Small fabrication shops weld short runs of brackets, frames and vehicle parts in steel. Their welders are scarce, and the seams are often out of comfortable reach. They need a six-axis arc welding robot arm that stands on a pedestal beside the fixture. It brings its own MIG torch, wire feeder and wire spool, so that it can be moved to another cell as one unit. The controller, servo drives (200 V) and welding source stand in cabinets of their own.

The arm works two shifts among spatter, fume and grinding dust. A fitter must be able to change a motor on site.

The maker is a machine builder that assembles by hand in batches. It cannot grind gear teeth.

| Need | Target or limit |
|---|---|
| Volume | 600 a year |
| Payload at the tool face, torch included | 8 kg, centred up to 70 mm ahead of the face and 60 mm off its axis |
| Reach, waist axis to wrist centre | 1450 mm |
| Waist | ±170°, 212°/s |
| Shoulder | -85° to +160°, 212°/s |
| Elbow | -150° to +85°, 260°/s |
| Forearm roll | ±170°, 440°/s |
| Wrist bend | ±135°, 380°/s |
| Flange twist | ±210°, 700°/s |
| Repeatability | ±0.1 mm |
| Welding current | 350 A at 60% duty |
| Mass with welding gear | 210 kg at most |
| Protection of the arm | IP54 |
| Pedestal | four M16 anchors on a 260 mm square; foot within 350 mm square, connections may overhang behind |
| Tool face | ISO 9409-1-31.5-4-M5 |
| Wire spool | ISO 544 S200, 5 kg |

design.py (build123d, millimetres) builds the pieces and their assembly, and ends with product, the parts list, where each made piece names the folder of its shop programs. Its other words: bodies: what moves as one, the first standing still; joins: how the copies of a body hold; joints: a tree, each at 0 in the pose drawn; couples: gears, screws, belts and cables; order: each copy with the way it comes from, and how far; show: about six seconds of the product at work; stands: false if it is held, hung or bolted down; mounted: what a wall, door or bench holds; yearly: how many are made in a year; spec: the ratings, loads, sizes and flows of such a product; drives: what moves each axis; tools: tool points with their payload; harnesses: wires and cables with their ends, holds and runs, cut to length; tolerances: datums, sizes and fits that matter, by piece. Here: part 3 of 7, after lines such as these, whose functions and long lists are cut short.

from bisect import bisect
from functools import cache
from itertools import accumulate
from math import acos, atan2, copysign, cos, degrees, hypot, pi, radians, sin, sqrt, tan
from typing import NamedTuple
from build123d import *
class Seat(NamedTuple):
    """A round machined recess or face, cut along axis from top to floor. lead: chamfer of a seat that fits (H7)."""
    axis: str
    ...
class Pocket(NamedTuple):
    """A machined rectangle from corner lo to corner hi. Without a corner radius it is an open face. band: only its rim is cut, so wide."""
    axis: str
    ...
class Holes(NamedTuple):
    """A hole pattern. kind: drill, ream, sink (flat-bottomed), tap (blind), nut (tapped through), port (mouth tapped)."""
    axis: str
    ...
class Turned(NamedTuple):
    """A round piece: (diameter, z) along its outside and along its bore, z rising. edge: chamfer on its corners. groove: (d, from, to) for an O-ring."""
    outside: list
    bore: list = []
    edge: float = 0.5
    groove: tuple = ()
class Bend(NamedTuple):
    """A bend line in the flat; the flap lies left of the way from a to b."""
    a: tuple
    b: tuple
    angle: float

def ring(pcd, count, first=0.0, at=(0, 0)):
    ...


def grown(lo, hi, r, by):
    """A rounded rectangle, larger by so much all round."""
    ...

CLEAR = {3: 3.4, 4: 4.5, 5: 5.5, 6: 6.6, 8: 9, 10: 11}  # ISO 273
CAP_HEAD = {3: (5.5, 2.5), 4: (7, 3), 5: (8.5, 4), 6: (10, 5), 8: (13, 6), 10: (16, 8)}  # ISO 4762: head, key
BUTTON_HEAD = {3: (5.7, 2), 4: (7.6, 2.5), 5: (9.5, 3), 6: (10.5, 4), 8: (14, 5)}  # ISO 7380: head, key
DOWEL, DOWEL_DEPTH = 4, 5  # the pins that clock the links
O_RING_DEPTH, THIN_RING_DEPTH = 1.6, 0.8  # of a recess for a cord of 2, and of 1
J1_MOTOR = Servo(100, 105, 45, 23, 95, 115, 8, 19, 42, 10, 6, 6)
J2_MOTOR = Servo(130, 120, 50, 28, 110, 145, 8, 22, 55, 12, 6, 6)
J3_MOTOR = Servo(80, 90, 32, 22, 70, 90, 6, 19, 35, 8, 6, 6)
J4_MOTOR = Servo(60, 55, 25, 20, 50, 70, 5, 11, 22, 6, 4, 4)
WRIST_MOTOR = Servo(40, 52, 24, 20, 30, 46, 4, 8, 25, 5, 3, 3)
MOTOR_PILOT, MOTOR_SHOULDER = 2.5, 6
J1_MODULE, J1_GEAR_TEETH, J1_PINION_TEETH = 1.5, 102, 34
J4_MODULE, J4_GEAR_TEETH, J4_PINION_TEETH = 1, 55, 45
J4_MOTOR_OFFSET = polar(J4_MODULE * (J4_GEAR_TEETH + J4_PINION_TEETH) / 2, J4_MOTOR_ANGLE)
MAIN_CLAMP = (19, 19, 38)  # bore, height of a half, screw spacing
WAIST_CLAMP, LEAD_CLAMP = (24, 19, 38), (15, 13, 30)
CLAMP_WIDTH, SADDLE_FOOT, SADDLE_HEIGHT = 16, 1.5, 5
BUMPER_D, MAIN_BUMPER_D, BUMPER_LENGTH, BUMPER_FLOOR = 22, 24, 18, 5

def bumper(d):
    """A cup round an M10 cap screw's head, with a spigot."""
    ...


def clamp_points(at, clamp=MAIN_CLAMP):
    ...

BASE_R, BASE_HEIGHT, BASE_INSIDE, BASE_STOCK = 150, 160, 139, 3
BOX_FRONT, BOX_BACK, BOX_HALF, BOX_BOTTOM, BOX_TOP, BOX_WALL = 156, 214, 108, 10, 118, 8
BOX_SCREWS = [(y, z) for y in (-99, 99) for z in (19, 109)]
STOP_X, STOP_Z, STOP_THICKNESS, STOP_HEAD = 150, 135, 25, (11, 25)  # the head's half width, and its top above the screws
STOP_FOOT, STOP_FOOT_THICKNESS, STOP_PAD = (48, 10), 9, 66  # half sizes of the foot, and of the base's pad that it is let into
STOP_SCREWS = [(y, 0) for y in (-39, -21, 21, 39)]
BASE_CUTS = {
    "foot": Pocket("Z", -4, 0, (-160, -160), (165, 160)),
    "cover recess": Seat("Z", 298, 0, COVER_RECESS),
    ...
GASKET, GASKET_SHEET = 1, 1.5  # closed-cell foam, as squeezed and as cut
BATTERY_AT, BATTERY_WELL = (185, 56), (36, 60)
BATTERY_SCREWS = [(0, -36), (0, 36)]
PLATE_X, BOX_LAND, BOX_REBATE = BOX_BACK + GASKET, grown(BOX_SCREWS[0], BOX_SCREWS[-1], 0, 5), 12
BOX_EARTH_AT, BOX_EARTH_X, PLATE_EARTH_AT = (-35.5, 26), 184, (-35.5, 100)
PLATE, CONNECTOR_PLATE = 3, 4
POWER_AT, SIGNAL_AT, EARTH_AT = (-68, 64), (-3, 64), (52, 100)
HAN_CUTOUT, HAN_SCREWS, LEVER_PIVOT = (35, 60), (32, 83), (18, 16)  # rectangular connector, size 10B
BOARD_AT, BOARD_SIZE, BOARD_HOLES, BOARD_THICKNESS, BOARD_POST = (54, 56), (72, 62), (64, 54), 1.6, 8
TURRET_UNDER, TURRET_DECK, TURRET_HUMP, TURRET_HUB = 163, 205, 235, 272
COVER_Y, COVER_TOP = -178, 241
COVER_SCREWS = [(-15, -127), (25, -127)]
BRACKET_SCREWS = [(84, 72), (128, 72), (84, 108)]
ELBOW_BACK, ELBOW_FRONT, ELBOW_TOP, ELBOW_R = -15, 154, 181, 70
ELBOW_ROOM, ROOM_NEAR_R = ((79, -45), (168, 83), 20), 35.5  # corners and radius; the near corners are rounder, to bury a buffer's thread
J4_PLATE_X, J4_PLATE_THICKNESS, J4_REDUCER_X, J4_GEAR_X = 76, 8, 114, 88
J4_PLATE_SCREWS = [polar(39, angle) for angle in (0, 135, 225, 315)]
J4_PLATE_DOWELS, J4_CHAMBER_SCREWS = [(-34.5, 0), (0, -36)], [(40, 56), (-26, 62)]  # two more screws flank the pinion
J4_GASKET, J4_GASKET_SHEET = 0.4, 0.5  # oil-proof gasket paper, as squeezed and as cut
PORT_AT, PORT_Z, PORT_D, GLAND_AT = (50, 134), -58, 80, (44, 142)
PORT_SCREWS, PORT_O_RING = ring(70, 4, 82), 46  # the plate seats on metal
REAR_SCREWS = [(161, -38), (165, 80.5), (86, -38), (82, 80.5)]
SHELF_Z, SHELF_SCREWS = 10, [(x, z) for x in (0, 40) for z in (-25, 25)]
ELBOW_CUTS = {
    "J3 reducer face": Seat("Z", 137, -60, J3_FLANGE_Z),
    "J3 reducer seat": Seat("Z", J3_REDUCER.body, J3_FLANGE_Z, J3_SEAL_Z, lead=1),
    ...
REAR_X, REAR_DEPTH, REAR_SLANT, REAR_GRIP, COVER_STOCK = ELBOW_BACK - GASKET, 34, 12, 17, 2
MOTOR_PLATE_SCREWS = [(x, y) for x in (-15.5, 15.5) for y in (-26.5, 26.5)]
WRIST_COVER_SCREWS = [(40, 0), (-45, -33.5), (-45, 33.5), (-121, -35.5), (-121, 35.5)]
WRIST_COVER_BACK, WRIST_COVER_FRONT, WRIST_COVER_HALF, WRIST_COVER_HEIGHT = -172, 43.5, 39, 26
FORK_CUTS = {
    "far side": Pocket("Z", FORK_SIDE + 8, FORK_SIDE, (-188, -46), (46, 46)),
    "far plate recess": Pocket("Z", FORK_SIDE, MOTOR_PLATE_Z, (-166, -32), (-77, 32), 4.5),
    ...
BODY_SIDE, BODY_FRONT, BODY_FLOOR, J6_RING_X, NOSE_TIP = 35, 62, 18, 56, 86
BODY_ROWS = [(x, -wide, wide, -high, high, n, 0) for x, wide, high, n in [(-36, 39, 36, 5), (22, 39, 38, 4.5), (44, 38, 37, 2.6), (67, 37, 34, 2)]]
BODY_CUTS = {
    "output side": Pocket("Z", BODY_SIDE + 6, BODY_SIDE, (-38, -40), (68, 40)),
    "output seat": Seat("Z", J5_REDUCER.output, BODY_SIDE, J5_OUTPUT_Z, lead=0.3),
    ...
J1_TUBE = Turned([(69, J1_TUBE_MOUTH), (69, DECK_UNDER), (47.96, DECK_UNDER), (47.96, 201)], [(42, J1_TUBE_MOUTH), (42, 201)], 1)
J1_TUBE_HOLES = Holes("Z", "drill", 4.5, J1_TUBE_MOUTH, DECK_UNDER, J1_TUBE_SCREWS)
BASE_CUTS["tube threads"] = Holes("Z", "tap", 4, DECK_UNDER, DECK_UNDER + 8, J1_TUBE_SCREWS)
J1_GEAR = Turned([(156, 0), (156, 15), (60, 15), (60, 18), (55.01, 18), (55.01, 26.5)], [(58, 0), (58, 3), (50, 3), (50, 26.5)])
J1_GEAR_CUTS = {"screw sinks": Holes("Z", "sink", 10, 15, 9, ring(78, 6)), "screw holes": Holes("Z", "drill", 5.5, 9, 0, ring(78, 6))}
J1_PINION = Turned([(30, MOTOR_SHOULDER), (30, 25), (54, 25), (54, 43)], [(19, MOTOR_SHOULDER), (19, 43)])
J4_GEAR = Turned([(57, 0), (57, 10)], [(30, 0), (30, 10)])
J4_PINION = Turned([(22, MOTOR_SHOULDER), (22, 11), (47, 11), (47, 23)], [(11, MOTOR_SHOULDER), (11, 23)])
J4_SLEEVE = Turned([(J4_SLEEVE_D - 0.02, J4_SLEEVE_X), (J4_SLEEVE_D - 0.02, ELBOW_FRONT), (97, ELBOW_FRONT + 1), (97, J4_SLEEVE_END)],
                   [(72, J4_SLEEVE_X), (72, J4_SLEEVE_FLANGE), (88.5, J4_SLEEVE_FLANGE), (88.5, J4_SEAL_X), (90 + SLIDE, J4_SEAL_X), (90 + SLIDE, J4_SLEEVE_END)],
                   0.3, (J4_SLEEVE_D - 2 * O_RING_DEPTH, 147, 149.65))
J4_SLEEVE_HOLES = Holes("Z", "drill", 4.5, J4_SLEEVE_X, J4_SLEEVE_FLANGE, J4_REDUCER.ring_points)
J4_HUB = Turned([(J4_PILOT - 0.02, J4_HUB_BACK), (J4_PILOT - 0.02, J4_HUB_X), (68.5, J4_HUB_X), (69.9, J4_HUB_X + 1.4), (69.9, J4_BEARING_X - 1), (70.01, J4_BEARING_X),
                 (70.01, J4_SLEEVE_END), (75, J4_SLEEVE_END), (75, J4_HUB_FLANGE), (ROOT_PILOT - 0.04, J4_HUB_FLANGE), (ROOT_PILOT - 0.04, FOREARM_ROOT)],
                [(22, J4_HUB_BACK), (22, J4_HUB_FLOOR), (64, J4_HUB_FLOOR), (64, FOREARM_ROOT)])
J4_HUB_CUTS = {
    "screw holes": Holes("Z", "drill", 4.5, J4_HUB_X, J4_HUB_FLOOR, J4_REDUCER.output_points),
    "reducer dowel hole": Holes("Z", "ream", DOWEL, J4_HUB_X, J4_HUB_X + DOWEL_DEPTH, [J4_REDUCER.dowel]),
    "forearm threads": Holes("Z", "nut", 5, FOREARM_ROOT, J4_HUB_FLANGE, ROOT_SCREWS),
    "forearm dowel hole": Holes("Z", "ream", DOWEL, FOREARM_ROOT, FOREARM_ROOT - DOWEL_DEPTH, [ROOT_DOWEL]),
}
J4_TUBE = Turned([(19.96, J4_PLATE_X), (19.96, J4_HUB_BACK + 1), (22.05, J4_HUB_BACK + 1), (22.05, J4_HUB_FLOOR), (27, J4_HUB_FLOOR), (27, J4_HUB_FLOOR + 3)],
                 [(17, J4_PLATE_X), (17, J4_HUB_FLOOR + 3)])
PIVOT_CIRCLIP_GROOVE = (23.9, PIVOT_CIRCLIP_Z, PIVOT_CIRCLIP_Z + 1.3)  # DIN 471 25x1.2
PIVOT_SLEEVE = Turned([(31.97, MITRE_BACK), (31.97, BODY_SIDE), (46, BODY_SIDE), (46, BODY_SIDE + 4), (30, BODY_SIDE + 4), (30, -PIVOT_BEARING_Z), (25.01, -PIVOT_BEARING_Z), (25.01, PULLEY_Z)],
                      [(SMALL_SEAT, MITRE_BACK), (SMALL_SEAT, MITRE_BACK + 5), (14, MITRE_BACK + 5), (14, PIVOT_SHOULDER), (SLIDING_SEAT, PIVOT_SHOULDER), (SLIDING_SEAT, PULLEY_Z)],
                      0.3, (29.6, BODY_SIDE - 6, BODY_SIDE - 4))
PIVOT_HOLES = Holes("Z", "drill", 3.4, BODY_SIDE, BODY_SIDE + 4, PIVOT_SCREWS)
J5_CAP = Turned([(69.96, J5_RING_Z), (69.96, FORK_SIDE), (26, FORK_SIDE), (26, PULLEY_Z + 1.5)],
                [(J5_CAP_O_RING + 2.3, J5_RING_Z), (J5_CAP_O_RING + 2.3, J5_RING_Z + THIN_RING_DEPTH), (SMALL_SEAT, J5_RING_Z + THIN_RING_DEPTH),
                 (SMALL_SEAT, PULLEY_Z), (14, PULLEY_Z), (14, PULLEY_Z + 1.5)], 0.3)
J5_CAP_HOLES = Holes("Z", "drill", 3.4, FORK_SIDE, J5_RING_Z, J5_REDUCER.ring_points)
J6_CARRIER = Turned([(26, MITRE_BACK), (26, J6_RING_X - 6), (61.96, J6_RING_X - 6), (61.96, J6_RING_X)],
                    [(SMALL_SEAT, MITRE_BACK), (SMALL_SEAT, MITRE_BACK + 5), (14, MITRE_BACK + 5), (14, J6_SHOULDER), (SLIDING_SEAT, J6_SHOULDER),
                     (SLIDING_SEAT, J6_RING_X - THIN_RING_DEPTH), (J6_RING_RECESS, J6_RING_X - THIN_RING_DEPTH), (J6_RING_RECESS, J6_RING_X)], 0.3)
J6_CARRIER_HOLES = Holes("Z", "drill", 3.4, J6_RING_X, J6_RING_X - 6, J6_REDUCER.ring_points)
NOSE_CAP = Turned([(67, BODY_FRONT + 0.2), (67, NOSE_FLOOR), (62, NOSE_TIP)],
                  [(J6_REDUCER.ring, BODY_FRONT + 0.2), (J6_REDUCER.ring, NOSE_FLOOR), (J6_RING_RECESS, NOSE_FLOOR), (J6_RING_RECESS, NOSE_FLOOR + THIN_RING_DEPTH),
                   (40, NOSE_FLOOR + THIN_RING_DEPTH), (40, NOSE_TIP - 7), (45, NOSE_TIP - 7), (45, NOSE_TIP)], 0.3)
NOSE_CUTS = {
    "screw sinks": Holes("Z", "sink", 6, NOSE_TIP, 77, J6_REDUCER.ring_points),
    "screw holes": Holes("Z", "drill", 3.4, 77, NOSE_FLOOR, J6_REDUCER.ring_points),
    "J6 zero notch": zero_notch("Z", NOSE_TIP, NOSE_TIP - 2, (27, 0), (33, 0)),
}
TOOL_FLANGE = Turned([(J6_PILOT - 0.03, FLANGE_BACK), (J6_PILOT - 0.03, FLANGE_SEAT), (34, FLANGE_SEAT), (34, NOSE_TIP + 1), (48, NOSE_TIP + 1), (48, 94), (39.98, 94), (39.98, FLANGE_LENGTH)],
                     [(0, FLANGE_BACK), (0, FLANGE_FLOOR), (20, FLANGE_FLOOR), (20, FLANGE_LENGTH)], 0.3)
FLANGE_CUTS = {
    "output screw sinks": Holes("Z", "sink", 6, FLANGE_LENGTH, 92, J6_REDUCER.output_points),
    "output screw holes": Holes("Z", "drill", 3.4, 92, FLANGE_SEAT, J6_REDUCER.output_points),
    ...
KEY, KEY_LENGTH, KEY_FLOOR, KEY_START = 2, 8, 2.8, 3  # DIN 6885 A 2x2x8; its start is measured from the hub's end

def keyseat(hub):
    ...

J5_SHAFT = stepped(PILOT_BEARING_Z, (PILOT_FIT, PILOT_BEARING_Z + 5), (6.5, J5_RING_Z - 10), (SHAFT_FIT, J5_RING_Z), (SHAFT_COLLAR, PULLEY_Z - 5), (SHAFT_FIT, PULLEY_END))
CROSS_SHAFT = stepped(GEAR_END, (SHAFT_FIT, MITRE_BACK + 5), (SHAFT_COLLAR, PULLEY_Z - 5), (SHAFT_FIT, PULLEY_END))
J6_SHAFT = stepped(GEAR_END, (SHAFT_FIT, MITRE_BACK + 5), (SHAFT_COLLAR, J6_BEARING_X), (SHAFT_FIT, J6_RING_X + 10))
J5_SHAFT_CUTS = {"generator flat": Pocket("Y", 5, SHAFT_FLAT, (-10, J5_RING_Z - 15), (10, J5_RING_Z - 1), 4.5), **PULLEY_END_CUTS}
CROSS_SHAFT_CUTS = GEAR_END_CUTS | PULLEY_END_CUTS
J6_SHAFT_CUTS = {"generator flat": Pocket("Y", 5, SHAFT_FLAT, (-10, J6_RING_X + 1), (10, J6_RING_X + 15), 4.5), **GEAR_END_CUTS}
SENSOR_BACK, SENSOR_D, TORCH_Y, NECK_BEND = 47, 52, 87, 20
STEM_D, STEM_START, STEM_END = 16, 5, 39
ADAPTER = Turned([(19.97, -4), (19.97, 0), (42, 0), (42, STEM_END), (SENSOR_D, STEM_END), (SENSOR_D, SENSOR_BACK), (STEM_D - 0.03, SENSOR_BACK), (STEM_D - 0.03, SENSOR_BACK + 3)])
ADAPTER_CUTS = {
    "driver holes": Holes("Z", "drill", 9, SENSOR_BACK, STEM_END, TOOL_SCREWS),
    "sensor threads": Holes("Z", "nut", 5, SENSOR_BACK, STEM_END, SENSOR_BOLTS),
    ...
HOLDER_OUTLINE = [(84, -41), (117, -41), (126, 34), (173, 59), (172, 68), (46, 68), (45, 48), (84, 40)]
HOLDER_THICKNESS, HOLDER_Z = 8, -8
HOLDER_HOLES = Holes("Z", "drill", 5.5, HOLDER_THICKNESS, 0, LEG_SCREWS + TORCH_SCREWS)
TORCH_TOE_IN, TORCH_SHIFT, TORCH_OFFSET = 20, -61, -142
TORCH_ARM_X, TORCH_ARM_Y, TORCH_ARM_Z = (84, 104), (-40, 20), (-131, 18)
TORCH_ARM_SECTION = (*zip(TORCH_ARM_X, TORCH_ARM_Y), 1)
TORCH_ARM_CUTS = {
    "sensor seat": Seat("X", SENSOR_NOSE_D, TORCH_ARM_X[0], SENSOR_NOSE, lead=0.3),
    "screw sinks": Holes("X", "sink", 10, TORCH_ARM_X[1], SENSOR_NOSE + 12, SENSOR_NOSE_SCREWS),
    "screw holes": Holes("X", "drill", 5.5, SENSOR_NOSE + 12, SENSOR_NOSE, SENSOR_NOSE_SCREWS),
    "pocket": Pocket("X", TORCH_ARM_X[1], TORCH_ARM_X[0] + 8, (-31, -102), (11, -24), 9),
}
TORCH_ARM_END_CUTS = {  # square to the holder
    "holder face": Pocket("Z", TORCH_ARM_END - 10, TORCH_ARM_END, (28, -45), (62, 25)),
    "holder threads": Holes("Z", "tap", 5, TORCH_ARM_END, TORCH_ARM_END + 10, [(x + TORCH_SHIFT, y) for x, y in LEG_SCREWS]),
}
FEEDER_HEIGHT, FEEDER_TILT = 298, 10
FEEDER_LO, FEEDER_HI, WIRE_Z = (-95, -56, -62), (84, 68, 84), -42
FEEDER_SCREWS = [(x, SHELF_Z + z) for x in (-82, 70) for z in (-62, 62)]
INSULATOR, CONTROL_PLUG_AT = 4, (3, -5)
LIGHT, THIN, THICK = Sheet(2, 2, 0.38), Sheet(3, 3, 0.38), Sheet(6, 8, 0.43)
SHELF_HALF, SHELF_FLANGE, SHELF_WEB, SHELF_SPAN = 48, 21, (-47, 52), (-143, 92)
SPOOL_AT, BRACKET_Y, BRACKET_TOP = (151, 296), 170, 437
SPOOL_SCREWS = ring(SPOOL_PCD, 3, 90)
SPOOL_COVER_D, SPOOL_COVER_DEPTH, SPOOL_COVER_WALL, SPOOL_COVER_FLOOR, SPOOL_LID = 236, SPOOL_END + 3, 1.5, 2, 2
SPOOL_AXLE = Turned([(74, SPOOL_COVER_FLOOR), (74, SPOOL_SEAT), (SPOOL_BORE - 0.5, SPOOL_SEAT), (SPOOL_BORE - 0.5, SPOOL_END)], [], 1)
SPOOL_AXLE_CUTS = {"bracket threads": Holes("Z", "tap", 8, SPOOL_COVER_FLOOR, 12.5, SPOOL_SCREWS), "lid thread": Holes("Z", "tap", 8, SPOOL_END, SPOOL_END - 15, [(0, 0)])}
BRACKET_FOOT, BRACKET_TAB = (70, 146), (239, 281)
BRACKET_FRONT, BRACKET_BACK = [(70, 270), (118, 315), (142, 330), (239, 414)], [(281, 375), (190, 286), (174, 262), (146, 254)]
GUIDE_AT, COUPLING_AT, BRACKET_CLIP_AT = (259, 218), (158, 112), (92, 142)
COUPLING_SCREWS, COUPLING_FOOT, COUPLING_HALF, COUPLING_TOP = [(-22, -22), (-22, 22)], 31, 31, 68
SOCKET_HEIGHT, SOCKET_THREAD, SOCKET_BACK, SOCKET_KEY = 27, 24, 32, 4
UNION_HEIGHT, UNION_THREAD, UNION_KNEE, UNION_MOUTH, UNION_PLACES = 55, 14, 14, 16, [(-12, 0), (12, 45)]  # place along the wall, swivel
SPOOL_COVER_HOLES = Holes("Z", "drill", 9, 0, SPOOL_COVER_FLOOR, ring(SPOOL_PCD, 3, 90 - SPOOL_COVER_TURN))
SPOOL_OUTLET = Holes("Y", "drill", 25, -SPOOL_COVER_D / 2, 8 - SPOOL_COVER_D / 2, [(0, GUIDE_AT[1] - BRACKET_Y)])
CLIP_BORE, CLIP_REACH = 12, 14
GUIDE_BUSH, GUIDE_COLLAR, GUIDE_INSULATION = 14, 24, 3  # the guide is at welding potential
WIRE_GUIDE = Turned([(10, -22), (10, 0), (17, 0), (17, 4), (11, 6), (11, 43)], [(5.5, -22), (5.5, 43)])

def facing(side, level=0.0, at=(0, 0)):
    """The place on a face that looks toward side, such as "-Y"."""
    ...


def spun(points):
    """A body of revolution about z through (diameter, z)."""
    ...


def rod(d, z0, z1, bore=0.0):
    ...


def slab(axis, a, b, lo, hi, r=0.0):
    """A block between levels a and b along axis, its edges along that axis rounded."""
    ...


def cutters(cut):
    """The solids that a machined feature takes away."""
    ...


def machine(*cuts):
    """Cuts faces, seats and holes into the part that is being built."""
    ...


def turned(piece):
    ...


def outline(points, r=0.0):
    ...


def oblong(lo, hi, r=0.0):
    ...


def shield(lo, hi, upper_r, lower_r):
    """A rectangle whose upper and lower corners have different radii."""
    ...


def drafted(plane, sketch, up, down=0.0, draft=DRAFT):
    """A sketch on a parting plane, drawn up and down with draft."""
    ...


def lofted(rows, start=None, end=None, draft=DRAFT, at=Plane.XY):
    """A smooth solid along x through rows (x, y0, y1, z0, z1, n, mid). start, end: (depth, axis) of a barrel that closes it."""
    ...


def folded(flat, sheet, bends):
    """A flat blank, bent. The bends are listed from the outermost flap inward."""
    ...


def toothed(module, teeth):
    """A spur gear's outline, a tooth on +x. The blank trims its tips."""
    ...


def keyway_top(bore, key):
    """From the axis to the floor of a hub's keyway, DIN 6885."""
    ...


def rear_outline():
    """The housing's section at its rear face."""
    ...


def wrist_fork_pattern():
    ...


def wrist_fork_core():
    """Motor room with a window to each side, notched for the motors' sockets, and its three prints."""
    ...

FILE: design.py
def make_wrist_fork():
    with BuildPart() as fork:
        add(wrist_fork_pattern())
        add(wrist_fork_core(), mode=Mode.SUBTRACT)
        machine(*FORK_CUTS.values())
    return fork.part


def wrist_body_pattern():
    with BuildPart() as body:
        add(lofted(BODY_ROWS, start=(36, "y"), at=Plane.XZ))
        add(drafted(Plane.XZ, oblong((-50, -50), (BODY_FRONT + 3.5, 50)), 50, 50), mode=Mode.INTERSECT)
    return body.part


def wrist_body_core():
    """The two bores that meet at the mitre gears, each with a print."""
    with BuildPart() as core:
        add(spun([(0, -69), (27, -68), (27, BODY_FLOOR - 3), (0, BODY_FLOOR - 3)]))
        add(facing("+X") * spun([(0, 0), (22, 0), (22, J6_RING_X - 3), (56, J6_RING_X - 3), (56, 90), (0, 91)]))
    return core.part


def make_wrist_body():
    with BuildPart() as body:
        add(wrist_body_pattern())
        add(wrist_body_core(), mode=Mode.SUBTRACT)
        machine(*BODY_CUTS.values())
    return body.part


def wrist_cover_outline(inset=0.0):
    """The cover's rim; with an inset, the room inside it, which keeps clear of the screws."""
    half, back, nose = WRIST_COVER_HALF - inset, WRIST_COVER_BACK + inset, WRIST_COVER_FRONT - WRIST_COVER_HALF
    with BuildSketch() as sketch:
        with BuildLine():
            FilletPolyline((nose, half), (-133, half), (back, half - 4), (back, 4 - half), (-133, -half), (nose, -half), radius=12 - inset)
            ThreePointArc((nose, -half), (nose + half, 0), (nose, half))
        make_face()
        if inset:
            with Locations(*WRIST_COVER_SCREWS):
                Circle(6, mode=Mode.SUBTRACT)
            fillet([v for v in sketch.vertices() if any(abs(hypot(v.X - x, v.Y - y) - 6) < 0.01 for x, y in WRIST_COVER_SCREWS)], 3.5)
    return sketch.sketch


WRIST_COVER_CUTS = {
    "joint face": Pocket("Z", -3, 0, (WRIST_COVER_BACK - 2, -41), (WRIST_COVER_FRONT + 2, 41)),
    "screw holes": Holes("Z", "drill", 3.4, 0, 6, WRIST_COVER_SCREWS),
    "screw sinks": Holes("Z", "sink", 8, WRIST_COVER_HEIGHT + 1, 5, WRIST_COVER_SCREWS),
}


def wrist_cover_pattern():
    with BuildPart() as cover:
        add(drafted(Plane.XY.offset(-COVER_STOCK), wrist_cover_outline(), WRIST_COVER_HEIGHT + COVER_STOCK, draft=2))
        fillet(cover.faces().sort_by(Axis.Z)[-1].edges(), 5)
    return cover.part


def wrist_cover_core():
    with BuildPart() as core:
        add(drafted(Plane.XY.offset(-COVER_STOCK), wrist_cover_outline(5), WRIST_COVER_HEIGHT - 2.5, 20, draft=2))
        fillet(core.faces().sort_by(Axis.Z)[-1].edges(), 2)
    return core.part


def make_wrist_cover():
    with BuildPart() as cover:
        add(wrist_cover_pattern())
        add(wrist_cover_core(), mode=Mode.SUBTRACT)
        machine(*WRIST_COVER_CUTS.values())
    return cover.part


# ---------------------------------------------------------------- turned and milled pieces


def make_j1_cable_tube():
    with BuildPart() as tube:
        add(turned(J1_TUBE))
        machine(J1_TUBE_HOLES)
    return tube.part


def make_j1_centre_gear():
    with BuildPart() as gear:
        add(turned(J1_GEAR))
        extrude(toothed(J1_MODULE, J1_GEAR_TEETH), 50, both=True, mode=Mode.INTERSECT)
        machine(*J1_GEAR_CUTS.values())
    return gear.part


def keyed_gear(blank, module, teeth, key):
    with BuildPart() as gear:
        add(turned(blank))
        extrude(toothed(module, teeth), 50, both=True, mode=Mode.INTERSECT)
        extrude(oblong((0, -key / 2), (keyway_top(blank.bore[0][0], key), key / 2)), 50, both=True, mode=Mode.SUBTRACT)
    return gear.part


def make_j1_pinion():
    return keyed_gear(J1_PINION, J1_MODULE, J1_PINION_TEETH, J1_MOTOR.key)


def make_j4_gear():
    return keyed_gear(J4_GEAR, J4_MODULE, J4_GEAR_TEETH, J4_MOTOR.key)


def make_j4_pinion():
    return keyed_gear(J4_PINION, J4_MODULE, J4_PINION_TEETH, J4_MOTOR.key)


def make_j4_hub():
    with BuildPart() as hub:
        add(turned(J4_HUB))
        machine(*J4_HUB_CUTS.values())
    return hub.part


def make_j4_bearing_sleeve():
    with BuildPart() as sleeve:
        add(turned(J4_SLEEVE))
        machine(J4_SLEEVE_HOLES)
    return sleeve.part


def make_j4_cable_tube():
    return turned(J4_TUBE)


J4_PLATE_OUTLINE, J4_PLATE_STOCK = ((-39.5, -43.5), (46.5, 81.5), 20, ROOM_NEAR_R - 1.5), 1
J4_PLATE_FACE = grown(*J4_PLATE_OUTLINE[:3], 1)[:2]
PLUG_BRACKET_SCREWS = [(-12, -35), (12, -35)]
J4_PLATE_CUTS = {
    "motor face": Pocket("Z", -J4_PLATE_STOCK, 0, *J4_PLATE_FACE),
    "motor O-ring recess": Seat("Z", J4_MOTOR.pilot + 2.8, 0, THIN_RING_DEPTH, J4_MOTOR_OFFSET),
    "gasket face": Pocket("Z", J4_PLATE_THICKNESS + J4_PLATE_STOCK, J4_PLATE_THICKNESS, *J4_PLATE_FACE),
    "seal seat": Seat("Z", 32, J4_PLATE_THICKNESS, 1, lead=0.5),
    "tube bore": Seat("Z", 28, 1, 0),
    "motor pilot": Seat("Z", J4_MOTOR.pilot, J4_PLATE_THICKNESS, 0, J4_MOTOR_OFFSET, 0.5),
    "motor threads": Holes("Z", "nut", 5, J4_PLATE_THICKNESS, 0, ring(J4_MOTOR.pcd, 4, 45, J4_MOTOR_OFFSET)),
    "fixing threads": Holes("Z", "nut", 6, J4_PLATE_THICKNESS, 0, J4_PLATE_SCREWS + J4_CHAMBER_SCREWS),
    "bracket threads": Holes("Z", "nut", 4, J4_PLATE_THICKNESS, 0, PLUG_BRACKET_SCREWS),
    "dowel hole": Holes("Z", "ream", DOWEL, J4_PLATE_THICKNESS, 0, J4_PLATE_DOWELS[:1]),
    "diamond pin hole": Holes("Z", "ream", DOWEL, J4_PLATE_THICKNESS, J4_PLATE_THICKNESS - DOWEL_DEPTH, J4_PLATE_DOWELS[1:]),
}


def j4_plate_blank():
    with BuildPart() as blank:
        extrude(Plane.XY.offset(-J4_PLATE_STOCK) * shield(*J4_PLATE_OUTLINE), J4_PLATE_THICKNESS + 2 * J4_PLATE_STOCK)
    return blank.part


def make_j4_motor_plate():
    with BuildPart() as plate:
        add(j4_plate_blank())
        machine(*J4_PLATE_CUTS.values())
    return plate.part


def make_pivot_sleeve():
    with BuildPart() as sleeve:
        add(turned(PIVOT_SLEEVE))
        add(rod(30, *PIVOT_CIRCLIP_GROOVE[1:], PIVOT_CIRCLIP_GROOVE[0]), mode=Mode.SUBTRACT)
        machine(PIVOT_HOLES)
    return sleeve.part


def make_j5_input_cap():
    with BuildPart() as cap:
        add(turned(J5_CAP))
        machine(J5_CAP_HOLES)
    return cap.part


def make_j6_bearing_carrier():
    with BuildPart() as carrier:
        add(turned(J6_CARRIER))
        machine(J6_CARRIER_HOLES)
    return carrier.part


def make_nose_cap():
    with BuildPart() as cap:
        add(turned(NOSE_CAP))
        machine(*NOSE_CUTS.values())
    return cap.part


def make_tool_flange():
    with BuildPart() as flange:
        add(turned(TOOL_FLANGE))
        machine(*FLANGE_CUTS.values())
    return flange.part


def wrist_shaft(blank, cuts):
    with BuildPart() as shaft:
        add(turned(blank))
        machine(*cuts.values())
    return shaft.part


def make_j5_input_shaft():
    return wrist_shaft(J5_SHAFT, J5_SHAFT_CUTS)


def make_cross_shaft():
    return wrist_shaft(CROSS_SHAFT, CROSS_SHAFT_CUTS)


def make_j6_input_shaft():
    return wrist_shaft(J6_SHAFT, J6_SHAFT_CUTS)

def sensor_adapter_blank():
    with BuildPart() as blank:
        add(turned(ADAPTER))
        add(rod(SENSOR_D, STEM_START, STEM_END, STEM_D), mode=Mode.SUBTRACT)
    return blank.part


def make_sensor_adapter():
    with BuildPart() as adapter:
        add(sensor_adapter_blank())
        machine(*ADAPTER_CUTS.values())
    return adapter.part


def torch_arm_blank():
    return slab("Z", *TORCH_ARM_Z, *TORCH_ARM_SECTION)


def make_torch_arm():
    with BuildPart() as arm:
        add(torch_arm_blank())
        machine(*TORCH_ARM_CUTS.values())
        add([Rot(0, -TORCH_TOE_IN, 0) * solid for cut in TORCH_ARM_END_CUTS.values() for solid in cutters(cut)], mode=Mode.SUBTRACT)
    return arm.part


def make_spool_axle():
    with BuildPart() as axle:
        add(turned(SPOOL_AXLE))
        machine(*SPOOL_AXLE_CUTS.values())
    return axle.part


def make_wire_guide():
    return turned(WIRE_GUIDE)


STOP_SECTION = ((-STOP_FOOT[1], 0), (STOP_HEAD[1], STOP_THICKNESS), 1)
STOP_WINGS = {"near": (-STOP_FOOT[0] - 10, -STOP_HEAD[0]), "far": (STOP_HEAD[0], STOP_FOOT[0] + 10)}
STOP_CUTS = {
    **{f"{side} shoulder": Pocket("Y", STOP_HEAD[1], STOP_FOOT[1], (x0, -9), (x1, STOP_FOOT_THICKNESS + 9), 8.5) for side, (x0, x1) in STOP_WINGS.items()},
    **{f"{side} foot": Pocket("Z", STOP_THICKNESS, STOP_FOOT_THICKNESS, (x0, -STOP_FOOT[1] - 9), (x1, STOP_HEAD[1] + 9), 8.5) for side, (x0, x1) in STOP_WINGS.items()},
    "screw holes": Holes("Z", "drill", 9, STOP_FOOT_THICKNESS, 0, STOP_SCREWS),
}


def stop_blank():
    return slab("X", -STOP_FOOT[0], STOP_FOOT[0], *STOP_SECTION)


def make_stop_block():
    with BuildPart() as block:
        add(stop_blank())
        machine(*STOP_CUTS.values())
    return block.part


def make_stop_buffer():
    return turned(bumper(BUMPER_D))


# ---------------------------------------------------------------- sheet pieces


def pierced(blank, *patterns):
    """A flat blank with round holes; each pattern is (diameter, points)."""
    with BuildSketch() as flat:
        add(blank)
        for d, points in patterns:
            with Locations(*points):
                Circle(d / 2, mode=Mode.SUBTRACT)
    return flat.sketch


def disc(d):
    with BuildSketch() as flat:
        Circle(d / 2)
    return flat.sketch


def corners(size, at=(0, 0)):
    return [(at[0] + x * size[0] / 2, at[1] + y * size[1] / 2) for x in (-1, 1) for y in (-1, 1)]


def box_outline():
    return oblong((-BOX_HALF, BOX_BOTTOM), (BOX_HALF, BOX_TOP), 7)


def make_bottom_cover():
    with BuildPart() as cover:
        extrude(pierced(disc(297), (4.5, BASE_CUTS["cover threads"].points)), 2)
    return cover.part


def make_glide_sheet():
    """The waist's loop of wires slides on it."""
    with BuildPart() as sheet:
        extrude(disc(2 * BASE_INSIDE - 4), 2)
    return sheet.part


def make_bottom_gasket():
    with BuildPart() as gasket:
        extrude(pierced(disc(297), (4.2, BASE_CUTS["cover threads"].points), (2 * BASE_INSIDE, [(0, 0)])), GASKET_SHEET)
    return gasket.part


CONNECTOR_PLATE_TAPS = [(4, corners(HAN_SCREWS, POWER_AT) + corners(HAN_SCREWS, SIGNAL_AT)), (3, corners(BOARD_HOLES, BOARD_AT)), (5, [EARTH_AT, PLATE_EARTH_AT])]


def connector_plate_flat():
    with BuildSketch() as flat:
        add(pierced(box_outline(), (6.6, BOX_SCREWS)))
        with Locations(POWER_AT, SIGNAL_AT):
            RectangleRounded(*HAN_CUTOUT, 2, mode=Mode.SUBTRACT)
    return flat.sketch


def make_connector_plate():
    with BuildPart() as plate:
        extrude(pierced(connector_plate_flat(), *CONNECTOR_PLATE_TAPS), CONNECTOR_PLATE)
    return plate.part


def make_connector_gasket():
    with BuildPart() as gasket:
        extrude(box_outline(), GASKET_SHEET)
        extrude(oblong(*BOX_LAND), GASKET_SHEET, mode=Mode.SUBTRACT)
    return gasket.part


def battery_outline():
    return pierced(oblong((-22, -42), (22, 42), 5), (4.5, BATTERY_SCREWS))


def make_battery_cover():
    with BuildPart() as cover:
        extrude(battery_outline(), 2)
    return cover.part


def make_battery_gasket():
    with BuildPart() as gasket:
        extrude(battery_outline(), GASKET_SHEET)
        extrude(oblong(*corners(BATTERY_WELL)[::3], 3.5), GASKET_SHEET, mode=Mode.SUBTRACT)
    return gasket.part


def make_rear_gasket():
    with BuildPart() as gasket:
        extrude(pierced(rear_outline(), (4.2, REAR_SCREWS)), GASKET_SHEET)
        (y0, z0), (y1, z1), r = ELBOW_ROOM
        extrude(shield((y0 + 1, z0 + 1), (y1 - 1, z1 - 1), r, ROOM_NEAR_R), GASKET_SHEET, mode=Mode.SUBTRACT)
    return gasket.part


def make_wrist_gasket():
    with BuildPart() as gasket:
        extrude(pierced(wrist_cover_outline(), (3.2, WRIST_COVER_SCREWS)), GASKET_SHEET)
        extrude(wrist_cover_outline(5), GASKET_SHEET, mode=Mode.SUBTRACT)
    return gasket.part


def make_port_plate():
    with BuildPart() as plate:
        extrude(pierced(disc(PORT_D), (4.5, PORT_SCREWS), (32.4, [(GLAND_AT[0] - PORT_AT[0], GLAND_AT[1] - PORT_AT[1])])), PLATE)
    return plate.part


def make_j4_plate_gasket():
    chambers = [(ELBOW_CUTS["J4 reducer pilot"].d, [(0, 0)]), (ELBOW_CUTS["pinion chamber"].d, [J4_MOTOR_OFFSET])]
    with BuildPart() as gasket:
        extrude(pierced(shield(*J4_PLATE_OUTLINE), *chambers, (6.4, J4_PLATE_SCREWS + J4_CHAMBER_SCREWS), (DOWEL + 0.2, J4_PLATE_DOWELS)), J4_GASKET_SHEET)
    return gasket.part


# The bracket in the elbow's motor room holds the forearm harness's two sockets, and its tie on the J4 axis
PLUG_WEB_Z, PLUG_WALL_X, PLUG_TIE_X = -14, 0, 52
WRIST_SOCKETS = {"wrist power": (6, (-24, 14.5)), "wrist signal": (7, (-24, 2))}  # Micro-Fit: pins in a row, place from the J4 axis


def plug_bracket_flat():
    """The blank and its bends: a web along the axis, a foot on the motor plate, and a wall for the sockets."""
    bend, front, back = LIGHT.allowance, J4_PLATE_X - LIGHT.setback, PLUG_WALL_X + LIGHT.setback
    on_foot = lambda y, z: (front + bend + PLUG_WEB_Z - LIGHT.radius - z, y)
    on_wall = lambda y, z: (back - bend + PLUG_WEB_Z + LIGHT.setback - z, y)
    edge = [on_foot(-18, -41), on_foot(18, -41), (66, 18), (PLUG_TIE_X + 5, 9), (PLUG_TIE_X - 5, 9), (12, -9), on_wall(-9, 21), on_wall(-39, 21),
            (12, -39), (PLUG_TIE_X - 5, -9), (PLUG_TIE_X + 5, -9), (66, -18)]
    with BuildSketch() as flat:
        add(pierced(outline(edge, 3), (4.5, [on_foot(*at) for at in PLUG_BRACKET_SCREWS])))
        for pins, at in WRIST_SOCKETS.values():
            with Locations(on_wall(*at)):
                RectangleRounded(7.4, 3 * pins + 1.4, 0.8, mode=Mode.SUBTRACT)
    return flat.sketch, [Bend((front + bend / 2, 18), (front + bend / 2, -18), -90), Bend((back - bend / 2, -39), (back - bend / 2, -9), 90)]


def make_plug_bracket():
    flat, bends = plug_bracket_flat()
    with BuildPart() as bracket:
        add(folded(flat, LIGHT, bends))
    return bracket.part


def make_wrist_motor_plate():
    with BuildPart() as plate:
        with BuildSketch():
            add(pierced(oblong((-20.5, -31), (20.5, 31), 3), (WRIST_MOTOR.pilot + 0.3, [(0, 0)]), (4.5, ring(WRIST_MOTOR.pcd, 4, 45))))
            with Locations(*MOTOR_PLATE_SCREWS):
                SlotOverall(5.4, 3.4, mode=Mode.SUBTRACT)  # slots set the belt's tension
        extrude(amount=PLATE)
    return plate.part


def holder_blank():
    return outline(HOLDER_OUTLINE, 3)


def make_torch_holder():
    with BuildPart() as holder:
        extrude(holder_blank(), HOLDER_THICKNESS)
        machine(HOLDER_HOLES)
    return holder.part


def bend_across(x0, x1, y, angle):
    """A bend along x; the flap lies on the side away from y = 0."""
    return Bend((x0, y), (x1, y), angle) if y > 0 else Bend((x1, y), (x0, y), angle)


COVER_FRONT, COVER_BACK, COVER_LEG, COVER_HALF, COVER_SKIRT = -33, 119, 42, 30, 65
COVER_SLEEVE_CLAMP, COVER_LEAD_CLAMP, COVER_STUD = (-20, 0), (76, 0), (97, 226)
HARNESS_COVER_TAPS = [(5, clamp_points(COVER_SLEEVE_CLAMP) + clamp_points(COVER_LEAD_CLAMP, LEAD_CLAMP))]


def harness_cover_flat():
    """The blank and its bends: roof, skirt outside, leg and foot inside."""
    roof, bend = COVER_HALF - THIN.setback, THIN.allowance
    skirt, leg = -roof - bend, roof + bend + COVER_TOP - TURRET_DECK - 2 * THIN.setback
    hem, foot = skirt - COVER_SKIRT + THIN.setback, leg + bend
    with BuildSketch() as blank:
        add(outline([(COVER_FRONT, hem), (COVER_BACK - 6, hem), (COVER_BACK, skirt - 4), (COVER_BACK, roof - 2), (COVER_LEG, roof - 2), (COVER_LEG, foot + 28), (COVER_FRONT, foot + 28)]))
        fillet([v for k in (0, -1) for v in blank.vertices().group_by(Axis.Y)[k]], 6)
    flat = pierced(blank.sketch, (6.6, [(x, foot + y - (COVER_Y + COVER_HALF + THIN.radius)) for x, y in COVER_SCREWS]),
                   (6.6, [(COVER_STUD[0], skirt + COVER_STUD[1] - (COVER_TOP - THIN.setback))]))
    return flat, [bend_across(COVER_FRONT, COVER_LEG, leg + bend / 2, 90), bend_across(COVER_FRONT, COVER_LEG, roof + bend / 2, -90),
                  bend_across(COVER_FRONT, COVER_BACK, -roof - bend / 2, -90)]


def make_harness_cover():
    flat, bends = harness_cover_flat()
    with BuildPart() as cover:
        add(folded(pierced(flat, *HARNESS_COVER_TAPS), THIN, bends))
    return cover.part


def feeder_shelf_flat():
    """A hat section: web on the elbow housing, two cheeks, and flanges at the feeder's tilt."""
    web, bend, (x0, x1), (u0, u1) = SHELF_HALF - THIN.setback, THIN.allowance, SHELF_WEB, SHELF_SPAN
    cheek = Pos(0, web + bend + FEEDER_HEIGHT - ELBOW_TOP - THIN.setback) * Rot(0, 0, FEEDER_TILT)
    at = lambda u, v: tuple((cheek * Pos(u, v)).position)[:2]
    flip = lambda p: (p[0], -p[1])
    top = FEEDER_LO[1] - INSULATOR - THIN.setback
    edge = top + bend + SHELF_FLANGE
    half = [(x1, web + bend + 3), at(u1 - 3, top - 26), at(u1, top - 3), at(u1, edge), at(u0, edge), at(u0, top - 7), at(-78, top - 17), (x0, web + bend + 3)]
    holes = [at(u, top + bend + abs(z - SHELF_Z) - SHELF_HALF - THIN.radius) for u, z in FEEDER_SCREWS[::2]]
    flat = pierced(outline(half + [flip(p) for p in half[::-1]], 2), (6.6, SHELF_SCREWS + holes + [flip(p) for p in holes]))
    a, b = at(u0, top + bend / 2), at(u1, top + bend / 2)
    return flat, [Bend(a, b, -90), Bend(flip(b), flip(a), -90), bend_across(x0, x1, web + bend / 2, 90), bend_across(x0, x1, -web - bend / 2, 90)]


def make_feeder_shelf():
    flat, bends = feeder_shelf_flat()
    with BuildPart() as shelf:
        add(folded(flat, THIN, bends))
    return shelf.part


def make_feeder_insulator():
    with BuildPart() as strip:
        extrude(pierced(oblong((FEEDER_LO[0], -10), (FEEDER_HI[0], 10), 3), (6.6, [(x, 0) for x, _ in FEEDER_SCREWS[::2]])), INSULATOR)
    return strip.part


BRACKET_TAPS = [(COUPLING_AT[0] + x, COUPLING_AT[1] + y) for x, y in COUPLING_SCREWS] + [BRACKET_CLIP_AT]
BRACKET_THREADS = Holes("Y", "nut", 5, TURRET_HUMP, TURRET_HUMP + THICK.thickness, [(x, BRACKET_Y - y) for x, y in BRACKET_TAPS])


def spool_bracket_flat():
    """A cranked upright, with a foot bent toward the turret and a tab bent over the spool."""
    low, high, bend = TURRET_HUMP + THICK.setback, BRACKET_TOP - THICK.setback, THICK.allowance
    on_foot = lambda x, y: (x, low - bend - (BRACKET_Y - THICK.setback - y))
    on_tab = lambda x, y: (x, high + bend + y - BRACKET_Y - THICK.radius)
    blank = outline([on_foot(x, 58) for x in BRACKET_FOOT[::-1]] + BRACKET_FRONT + [on_tab(x, GUIDE_AT[1] + 16) for x in BRACKET_TAB] + BRACKET_BACK, 3)
    flat = pierced(blank, (9, [on_foot(*p) for p in BRACKET_SCREWS] + [(SPOOL_AT[0] + x, SPOOL_AT[1] - y) for x, y in [(0, 0), *SPOOL_SCREWS]]), (GUIDE_BUSH + 0.3, [on_tab(*GUIDE_AT)]))
    return flat, [bend_across(*BRACKET_TAB, high + bend / 2, -90), bend_across(*BRACKET_FOOT[::-1], low - bend / 2, 90)]


def make_spool_bracket():
    flat, bends = spool_bracket_flat()
    with BuildPart() as bracket:
        add(folded(flat, THICK, bends))
        machine(BRACKET_THREADS)
    return bracket.part


def socket_bracket_flat():
    """A foot, and a wall with a keyed hole for the socket and two holes for the unions."""
    on_wall = lambda y, z: (THIN.allowance + z - 2 * THIN.setback, y)
    line, key = THIN.allowance / 2 - THIN.setback, on_wall(0, SOCKET_HEIGHT + SOCKET_THREAD / 2)
    with BuildSketch() as flat:
        add(pierced(oblong((-COUPLING_FOOT, -COUPLING_HALF), on_wall(COUPLING_HALF, COUPLING_TOP), 6), (5.5, COUPLING_SCREWS),
                    (SOCKET_THREAD + 0.4, [on_wall(0, SOCKET_HEIGHT)]), (UNION_THREAD + 0.4, [on_wall(y, UNION_HEIGHT) for y, _ in UNION_PLACES])))
        with Locations(key):
            RectangleRounded(SOCKET_KEY + 0.4, SOCKET_KEY + 0.4, 0.5, mode=Mode.SUBTRACT)
    return flat.sketch, [Bend((line, COUPLING_HALF), (line, -COUPLING_HALF), 90)]


def make_socket_bracket():
    flat, bends = socket_bracket_flat()
    with BuildPart() as bracket:
        add(folded(flat, THIN, bends))
    return bracket.part


def spool_drum(wall=0, floor=0):
    """The spool cover's outside, or less its wall and floor, its inside."""
    d = SPOOL_COVER_D - 2 * wall
    with BuildPart() as drum:
        add(spun([(0, floor), (d - 2 * (SPOOL_COVER_DEPTH - floor) * tan(radians(4)), floor), (d, SPOOL_COVER_DEPTH), (0, SPOOL_COVER_DEPTH)]))
        fillet(drum.faces().sort_by(Axis.Z)[0].edges(), 12 - wall)
    return drum.part


def make_spool_cover():
    with BuildPart() as cover:
        add(spool_drum())
        add(spool_drum(SPOOL_COVER_WALL, SPOOL_COVER_FLOOR), mode=Mode.SUBTRACT)
        split(bisect_by=Plane.XY.offset(SPOOL_COVER_DEPTH - 0.5), keep=Keep.BOTTOM)  # trimmed clear of the lid
        machine(SPOOL_COVER_HOLES, SPOOL_OUTLET)
    return cover.part


def make_spool_lid():
    with BuildPart() as lid:
        extrude(pierced(disc(SPOOL_COVER_D), (9, [(0, 0)])), SPOOL_LID)
        extrude(Rot(0, 0, -116) * oblong((100, -22), (SPOOL_COVER_D / 2 + 5, 22), 3), SPOOL_LID)  # finger tab
    return lid.part


def make_encoder_board():
    with BuildPart() as board:
        extrude(pierced(oblong(*corners(BOARD_SIZE)[::3]), (3.2, corners(BOARD_HOLES))), BOARD_THICKNESS)
    return board.part


# ---------------------------------------------------------------- bought: fasteners, bearings, seals


def hexagon(flats, z0, z1):
    with BuildPart() as prism:
        with BuildSketch(Plane.XY.offset(z0)):
            RegularPolygon(flats / 2, 6, major_radius=False)
        extrude(amount=z1 - z0)
    return prism.part


def joined(*solids, less=()):
    with BuildPart() as part:
        for solid in solids:
            add(solid)
        for solid in less:
            add(solid, mode=Mode.SUBTRACT)
    return part.part


@cache
def make_cap_screw(d, length):
    head, key = CAP_HEAD[d]
    return joined(spun([(0, -length), (d, -length), (d, 0), (head, 0), (head, 0.9 * d), (0.9 * head, d), (0, d)]), less=[hexagon(key, 0.45 * d, d)])


@cache
def make_button_screw(d, length):
    head, key = BUTTON_HEAD[d]
    profile = [(0, -length), (d, -length), (d, 0), (head, 0), (head, 0.08 * d), (0.9 * head, 0.22 * d), (0.45 * head, 0.55 * d), (0, 0.55 * d)]
    return joined(spun(profile), less=[hexagon(key, 0.2 * d, d)])


def make_nut(d, flats, height):
    return joined(hexagon(flats, 0, height), less=[rod(d, 0, height)])


@cache
def make_bearing_ring(bore, outside, width, outer, groove=0):
    """Sealed ball bearing: the inner ring, or the outer one with the balls and seals. groove: depth of the raceway, where it locates a ring."""
    race, lip = (round(bore + share * (outside - bore), 1) for share in (0.32, 0.68))
    track = [(race, 0.7 * width), (race - 2 * groove, 0.7 * width), (race - 2 * groove, 0.3 * width), (race, 0.3 * width)] * bool(groove)
    if not outer:
        return spun([(bore, 0), (bore, width), (race, width), *track, (race, 0)])
    balls = [(d + 0.1, z - copysign(0.03, z - width / 2)) for d, z in track]
    return spun([(outside, 0), (outside, width), (lip, width), (lip, width - 0.3), (race + 0.1, width - 0.3), *balls, (race + 0.1, 0.3), (lip, 0.3), (lip, 0)])


def make_circlip():
    """DIN 471 25x1.2, as it sits in its groove."""
    bore = PIVOT_CIRCLIP_GROOVE[0]
    with BuildPart() as clip:
        with BuildSketch():
            with Locations((0, -0.6)):
                Circle(bore / 2 + 2.4)
            add(oblong((-5.5, 10), (5.5, 15.8), 1.5))
            with Locations((-3.2, 13.6), (3.2, 13.6)):
                Circle(1, mode=Mode.SUBTRACT)
            add([disc(bore), oblong((-1, 0), (1, bore))], mode=Mode.SUBTRACT)
        extrude(amount=1.2)
    return clip.part


def make_lip_seal(shaft, outside, width):
    return spun([(outside, 0), (outside, width), (shaft + 1, width), (shaft - 0.3, 1.5), (shaft + 2, 1), (shaft + 3.5, width - 1.5), (outside - 3, width - 1.5), (outside - 3, 0)])


def make_o_ring(bore, cord=2):
    with BuildPart() as seal:
        Torus((bore + cord) / 2, cord / 2)
    return seal.part


def make_main_buffer():
    return turned(bumper(MAIN_BUMPER_D))


def make_set_screw(d, length):
    return joined(spun([(0, -length), (0.8 * d, -length), (d, 0.1 * d - length), (d, 0), (0, 0)]), less=[hexagon(d / 2, -d / 2, 0)])


def make_diamond_pin():
    """A shank to press in, and a head that bears on two lands only."""
    with BuildPart() as pin:
        add(rod(DOWEL - 0.01, 0, DOWEL_DEPTH))
        extrude(outline([(1.6, 0), (0, 3), (-1.6, 0), (0, -3)]), DOWEL_DEPTH, mode=Mode.INTERSECT)
        add(rod(DOWEL + 0.02, -DOWEL_DEPTH, 0))
    return pin.part


def make_drain_plug():
    return joined(spun([(0, -9), (14, -9), (14, 0), (19, 0), (19, 3), (0, 3)]), less=[hexagon(6, -4, 3)])


def make_shaft_key():
    return slab("Y", KEY_FLOOR, KEY_FLOOR + KEY, *keyseat(0)[3:6])


def make_waist_bush():
    """Shuts the turret's bore over the J1 cable tube; the wires are bedded in silicone where they pass it."""
    bore = WAIST_CLAMP[0] - 1
    return spun([(bore, -11), (35, -11), (35, -2), (44, -2), (44, -11), (49, -11), (51.7, -8), (51.7, 0.5), (53, 0.5), (53, 2.5), (bore, 2.5)])


def make_tube_liner():
    return turned(Turned([(52, -2), (52, 0), (42.04, 0), (42.04, 20)], [(38, -2), (38, 20)], 0.8))


@cache
def make_clamp_half(clamp):
    bore, height, spacing = clamp
    with BuildPart() as half:
        extrude(oblong((-CLAMP_WIDTH / 2, -spacing / 2 - 5), (CLAMP_WIDTH / 2, spacing / 2 + 5), 4), -height)
        machine(Holes("X", "drill", bore, -CLAMP_WIDTH, CLAMP_WIDTH, [(0, 0)]), Holes("Z", "drill", 5.5, 0, -height, clamp_points((0, 0), clamp)))
    return half.part


def make_tie_saddle():
    half = LEAD_CLAMP[2] / 2 + 5
    with BuildPart() as saddle:
        extrude(pierced(oblong((-CLAMP_WIDTH / 2, -half), (CLAMP_WIDTH / 2, half), 4), (5.5, clamp_points((0, 0), LEAD_CLAMP))), SADDLE_FOOT)
        extrude(oblong((-6, -7), (6, 7), 1), SADDLE_HEIGHT)
        add(slab("Z", SADDLE_FOOT, SADDLE_HEIGHT - 1.5, (-3, -8), (3, 8)), mode=Mode.SUBTRACT)
    return saddle.part


def make_cable_clip():
    eye = facing("+X", 0, (CLIP_REACH, CLIP_BORE / 2 + 1.5))
    return joined(slab("Z", 0, 2, (-6, -6), (6, CLIP_REACH)), eye * rod(CLIP_BORE + 2.8, -6, 6), less=[eye * rod(CLIP_BORE, -7, 7), rod(5.3, 0, 2)])


def make_conduit_fitting():
    return joined(spun([(0, -10), (32, -10), (32, 0), (34, 0), (34, 16), (25, 22), (0, 22)]), hexagon(37, 0, 6), less=[rod(MAIN_CLAMP[0], -10, 22), rod(26, -10, 0)])


def make_cable_gland():
    return joined(spun([(0, -8), (16, -8), (16, 5), (19, 6), (19, 19), (13, 25), (0, 25)]), hexagon(19, 0, 3.5), less=[rod(8.2, -8, 25)])


def make_grommet():
    return spun([(9.5, -9), (18.2, -9), (18.2, 0), (24, 0), (22, 3), (9.5, 3)])


def make_board_post():
    return joined(hexagon(5.5, 0, BOARD_POST), rod(3, -CONNECTOR_PLATE, 0), less=[rod(3, 2, BOARD_POST)])


def make_connector_housing():
    with BuildPart() as housing:
        extrude(pierced(oblong((-21.5, -46.5), (21.5, 46.5), 4), (4.5, corners(HAN_SCREWS))), 4)
        extrude(oblong((-21.5, -36.5), (21.5, 36.5), 5), 28)
        add([facing("+X", 0, (y, LEVER_PIVOT[1])) * rod(6, -27, 27) for y in (-LEVER_PIVOT[0], LEVER_PIVOT[0])])
        extrude(oblong((-17, -28.5), (17, 28.5), 2), 28, mode=Mode.SUBTRACT)
    return housing.part


def make_connector_lever():
    with BuildPart() as lever:
        extrude(Plane.YZ * pierced(outline([(11, 10), (52, 6), (52, 14), (28, 32), (11, 32)], 2), (6, [LEVER_PIVOT])), 24.5, both=True)
        add(slab("Z", 0, 40, (-22.5, 0), (22.5, 47)), mode=Mode.SUBTRACT)
    return lever.part


def make_connector_insert():
    with BuildPart() as insert:
        add(slab("Z", -8, 14, (-17, -28.5), (17, 28.5), 2))
        with Locations((0, 0, 19)), GridLocations(4.8, 6.5, 6, 7):
            Cylinder(0.8, 10)
    return insert.part


def make_battery_holder():
    with BuildPart() as holder:
        extrude(battery_outline(), 2)
        add(slab("Z", -15, 0, (-17.5, -29.5), (17.5, 29.5), 4))
        add([slab("Z", -12.6, 2, (x - 7.3, -25.2), (x + 7.3, 25.2)) for x in (-8, 8)], mode=Mode.SUBTRACT)
    return holder.part


def make_cell():
    return spun([(0, 0), (14.3, 0), (14.3, 49.1), (5.1, 49.1), (5.1, 50.3), (0, 50.3)])


# ---------------------------------------------------------------- bought: motors, reducers, belts


def motor_section(motor, z0, z1):
    """The motor's square, with its corners cut back for the screws."""
    across = motor.pcd - CAP_HEAD[motor.screw][0] - 1.5
    with BuildPart() as prism:
        with BuildSketch(Plane.XY.offset(z0)):
            Rectangle(motor.frame, motor.frame)
            Rectangle(across, across, rotation=45, mode=Mode.INTERSECT)
        extrude(amount=z1 - z0)
    return prism.part


def make_motor_stator(motor):
    half, journal = motor.frame / 2, motor.shaft + 4.1
    with BuildPart() as stator:
        holes = (motor.screw if motor == WRIST_MOTOR else CLEAR[motor.screw], ring(motor.pcd, 4, 45))
        extrude(pierced(oblong((-half, -half), (half, half), motor.frame / 10), holes), -motor.flange)
        add([motor_section(motor, -motor.stator, -motor.flange), rod(motor.pilot - 0.03, 0, MOTOR_PILOT)])
        add([rod(journal, -motor.stator, MOTOR_PILOT), rod(half + 1, 9.9 - motor.stator, -11.9)], mode=Mode.SUBTRACT)
    return stator.part


def make_motor_rotor(motor):
    end = motor.shaft_length
    with BuildPart() as rotor:
        add([rod(motor.shaft + 4, -motor.stator - motor.brake - 8, MOTOR_SHOULDER), rod(motor.frame / 2, 10 - motor.stator, -12), rod(motor.shaft - 0.01, 0, end)])
        add(slab("Z", MOTOR_SHOULDER + 3, end - 2, (0, 0.01 - motor.key / 2), (keyway_top(motor.shaft, motor.key) - 0.3, motor.key / 2 - 0.01)))
        add(rod(motor.end_screw, end - 14, end), mode=Mode.SUBTRACT)
    return rotor.part


def make_motor_brake(motor):
    z0, z1, half = -motor.stator - motor.brake, -motor.stator, motor.frame / 2
    with BuildPart() as brake:
        add(motor_section(motor, z0, z1))
        chamfer(brake.faces().sort_by(Axis.Z)[0].edges(), motor.frame / 40)
        if motor.frame <= 60:
            add(slab("Z", z0 + 4, z1 - 4, (-10, half - 6), (10, half + 8)))  # block with both sockets
        add(rod(motor.shaft + 4.1, z0, z1), mode=Mode.SUBTRACT)
    return brake.part


def encoder_d(motor):
    return 16 + motor.frame / 2


def make_motor_encoder(motor):
    z = -motor.stator - motor.brake
    with BuildPart() as cap:
        add(rod(encoder_d(motor), z - motor.encoder, z))
        fillet(cap.faces().sort_by(Axis.Z)[0].edges(), 4)
        add(rod(encoder_d(motor) - 8, z - 10, z), mode=Mode.SUBTRACT)
    return cap.part


SOCKET_MOUTH = 20
POWER_SOCKETS = {J1_MOTOR: 23, J2_MOTOR: 23, J3_MOTOR: 17}  # M23 and M17 circular connectors


def socket_knee(motor, power, swivel):
    """The knee of a large motor's angled socket, z toward its mouth, and how far it stands from the motor's side."""
    if power:
        return Pos(0, motor.frame / 2 + 15, -motor.stator - motor.brake / 2) * Rot(0, swivel, 0), 15
    return Pos(0, motor.frame / 2 + 11, -motor.stator - motor.brake - 10) * Rot(0, swivel, 0), (motor.frame - encoder_d(motor)) / 2 + 11


def make_motor_socket(motor, power, swivel):
    (knee, reach), d = socket_knee(motor, power, swivel), POWER_SOCKETS[motor] + 3 if power else 15
    return joined(knee * turned(Turned([(d, -d / 2 - 1), (d, SOCKET_MOUTH)], [], 1.5)), knee * facing("-Y") * rod(d - 3, 0, reach))
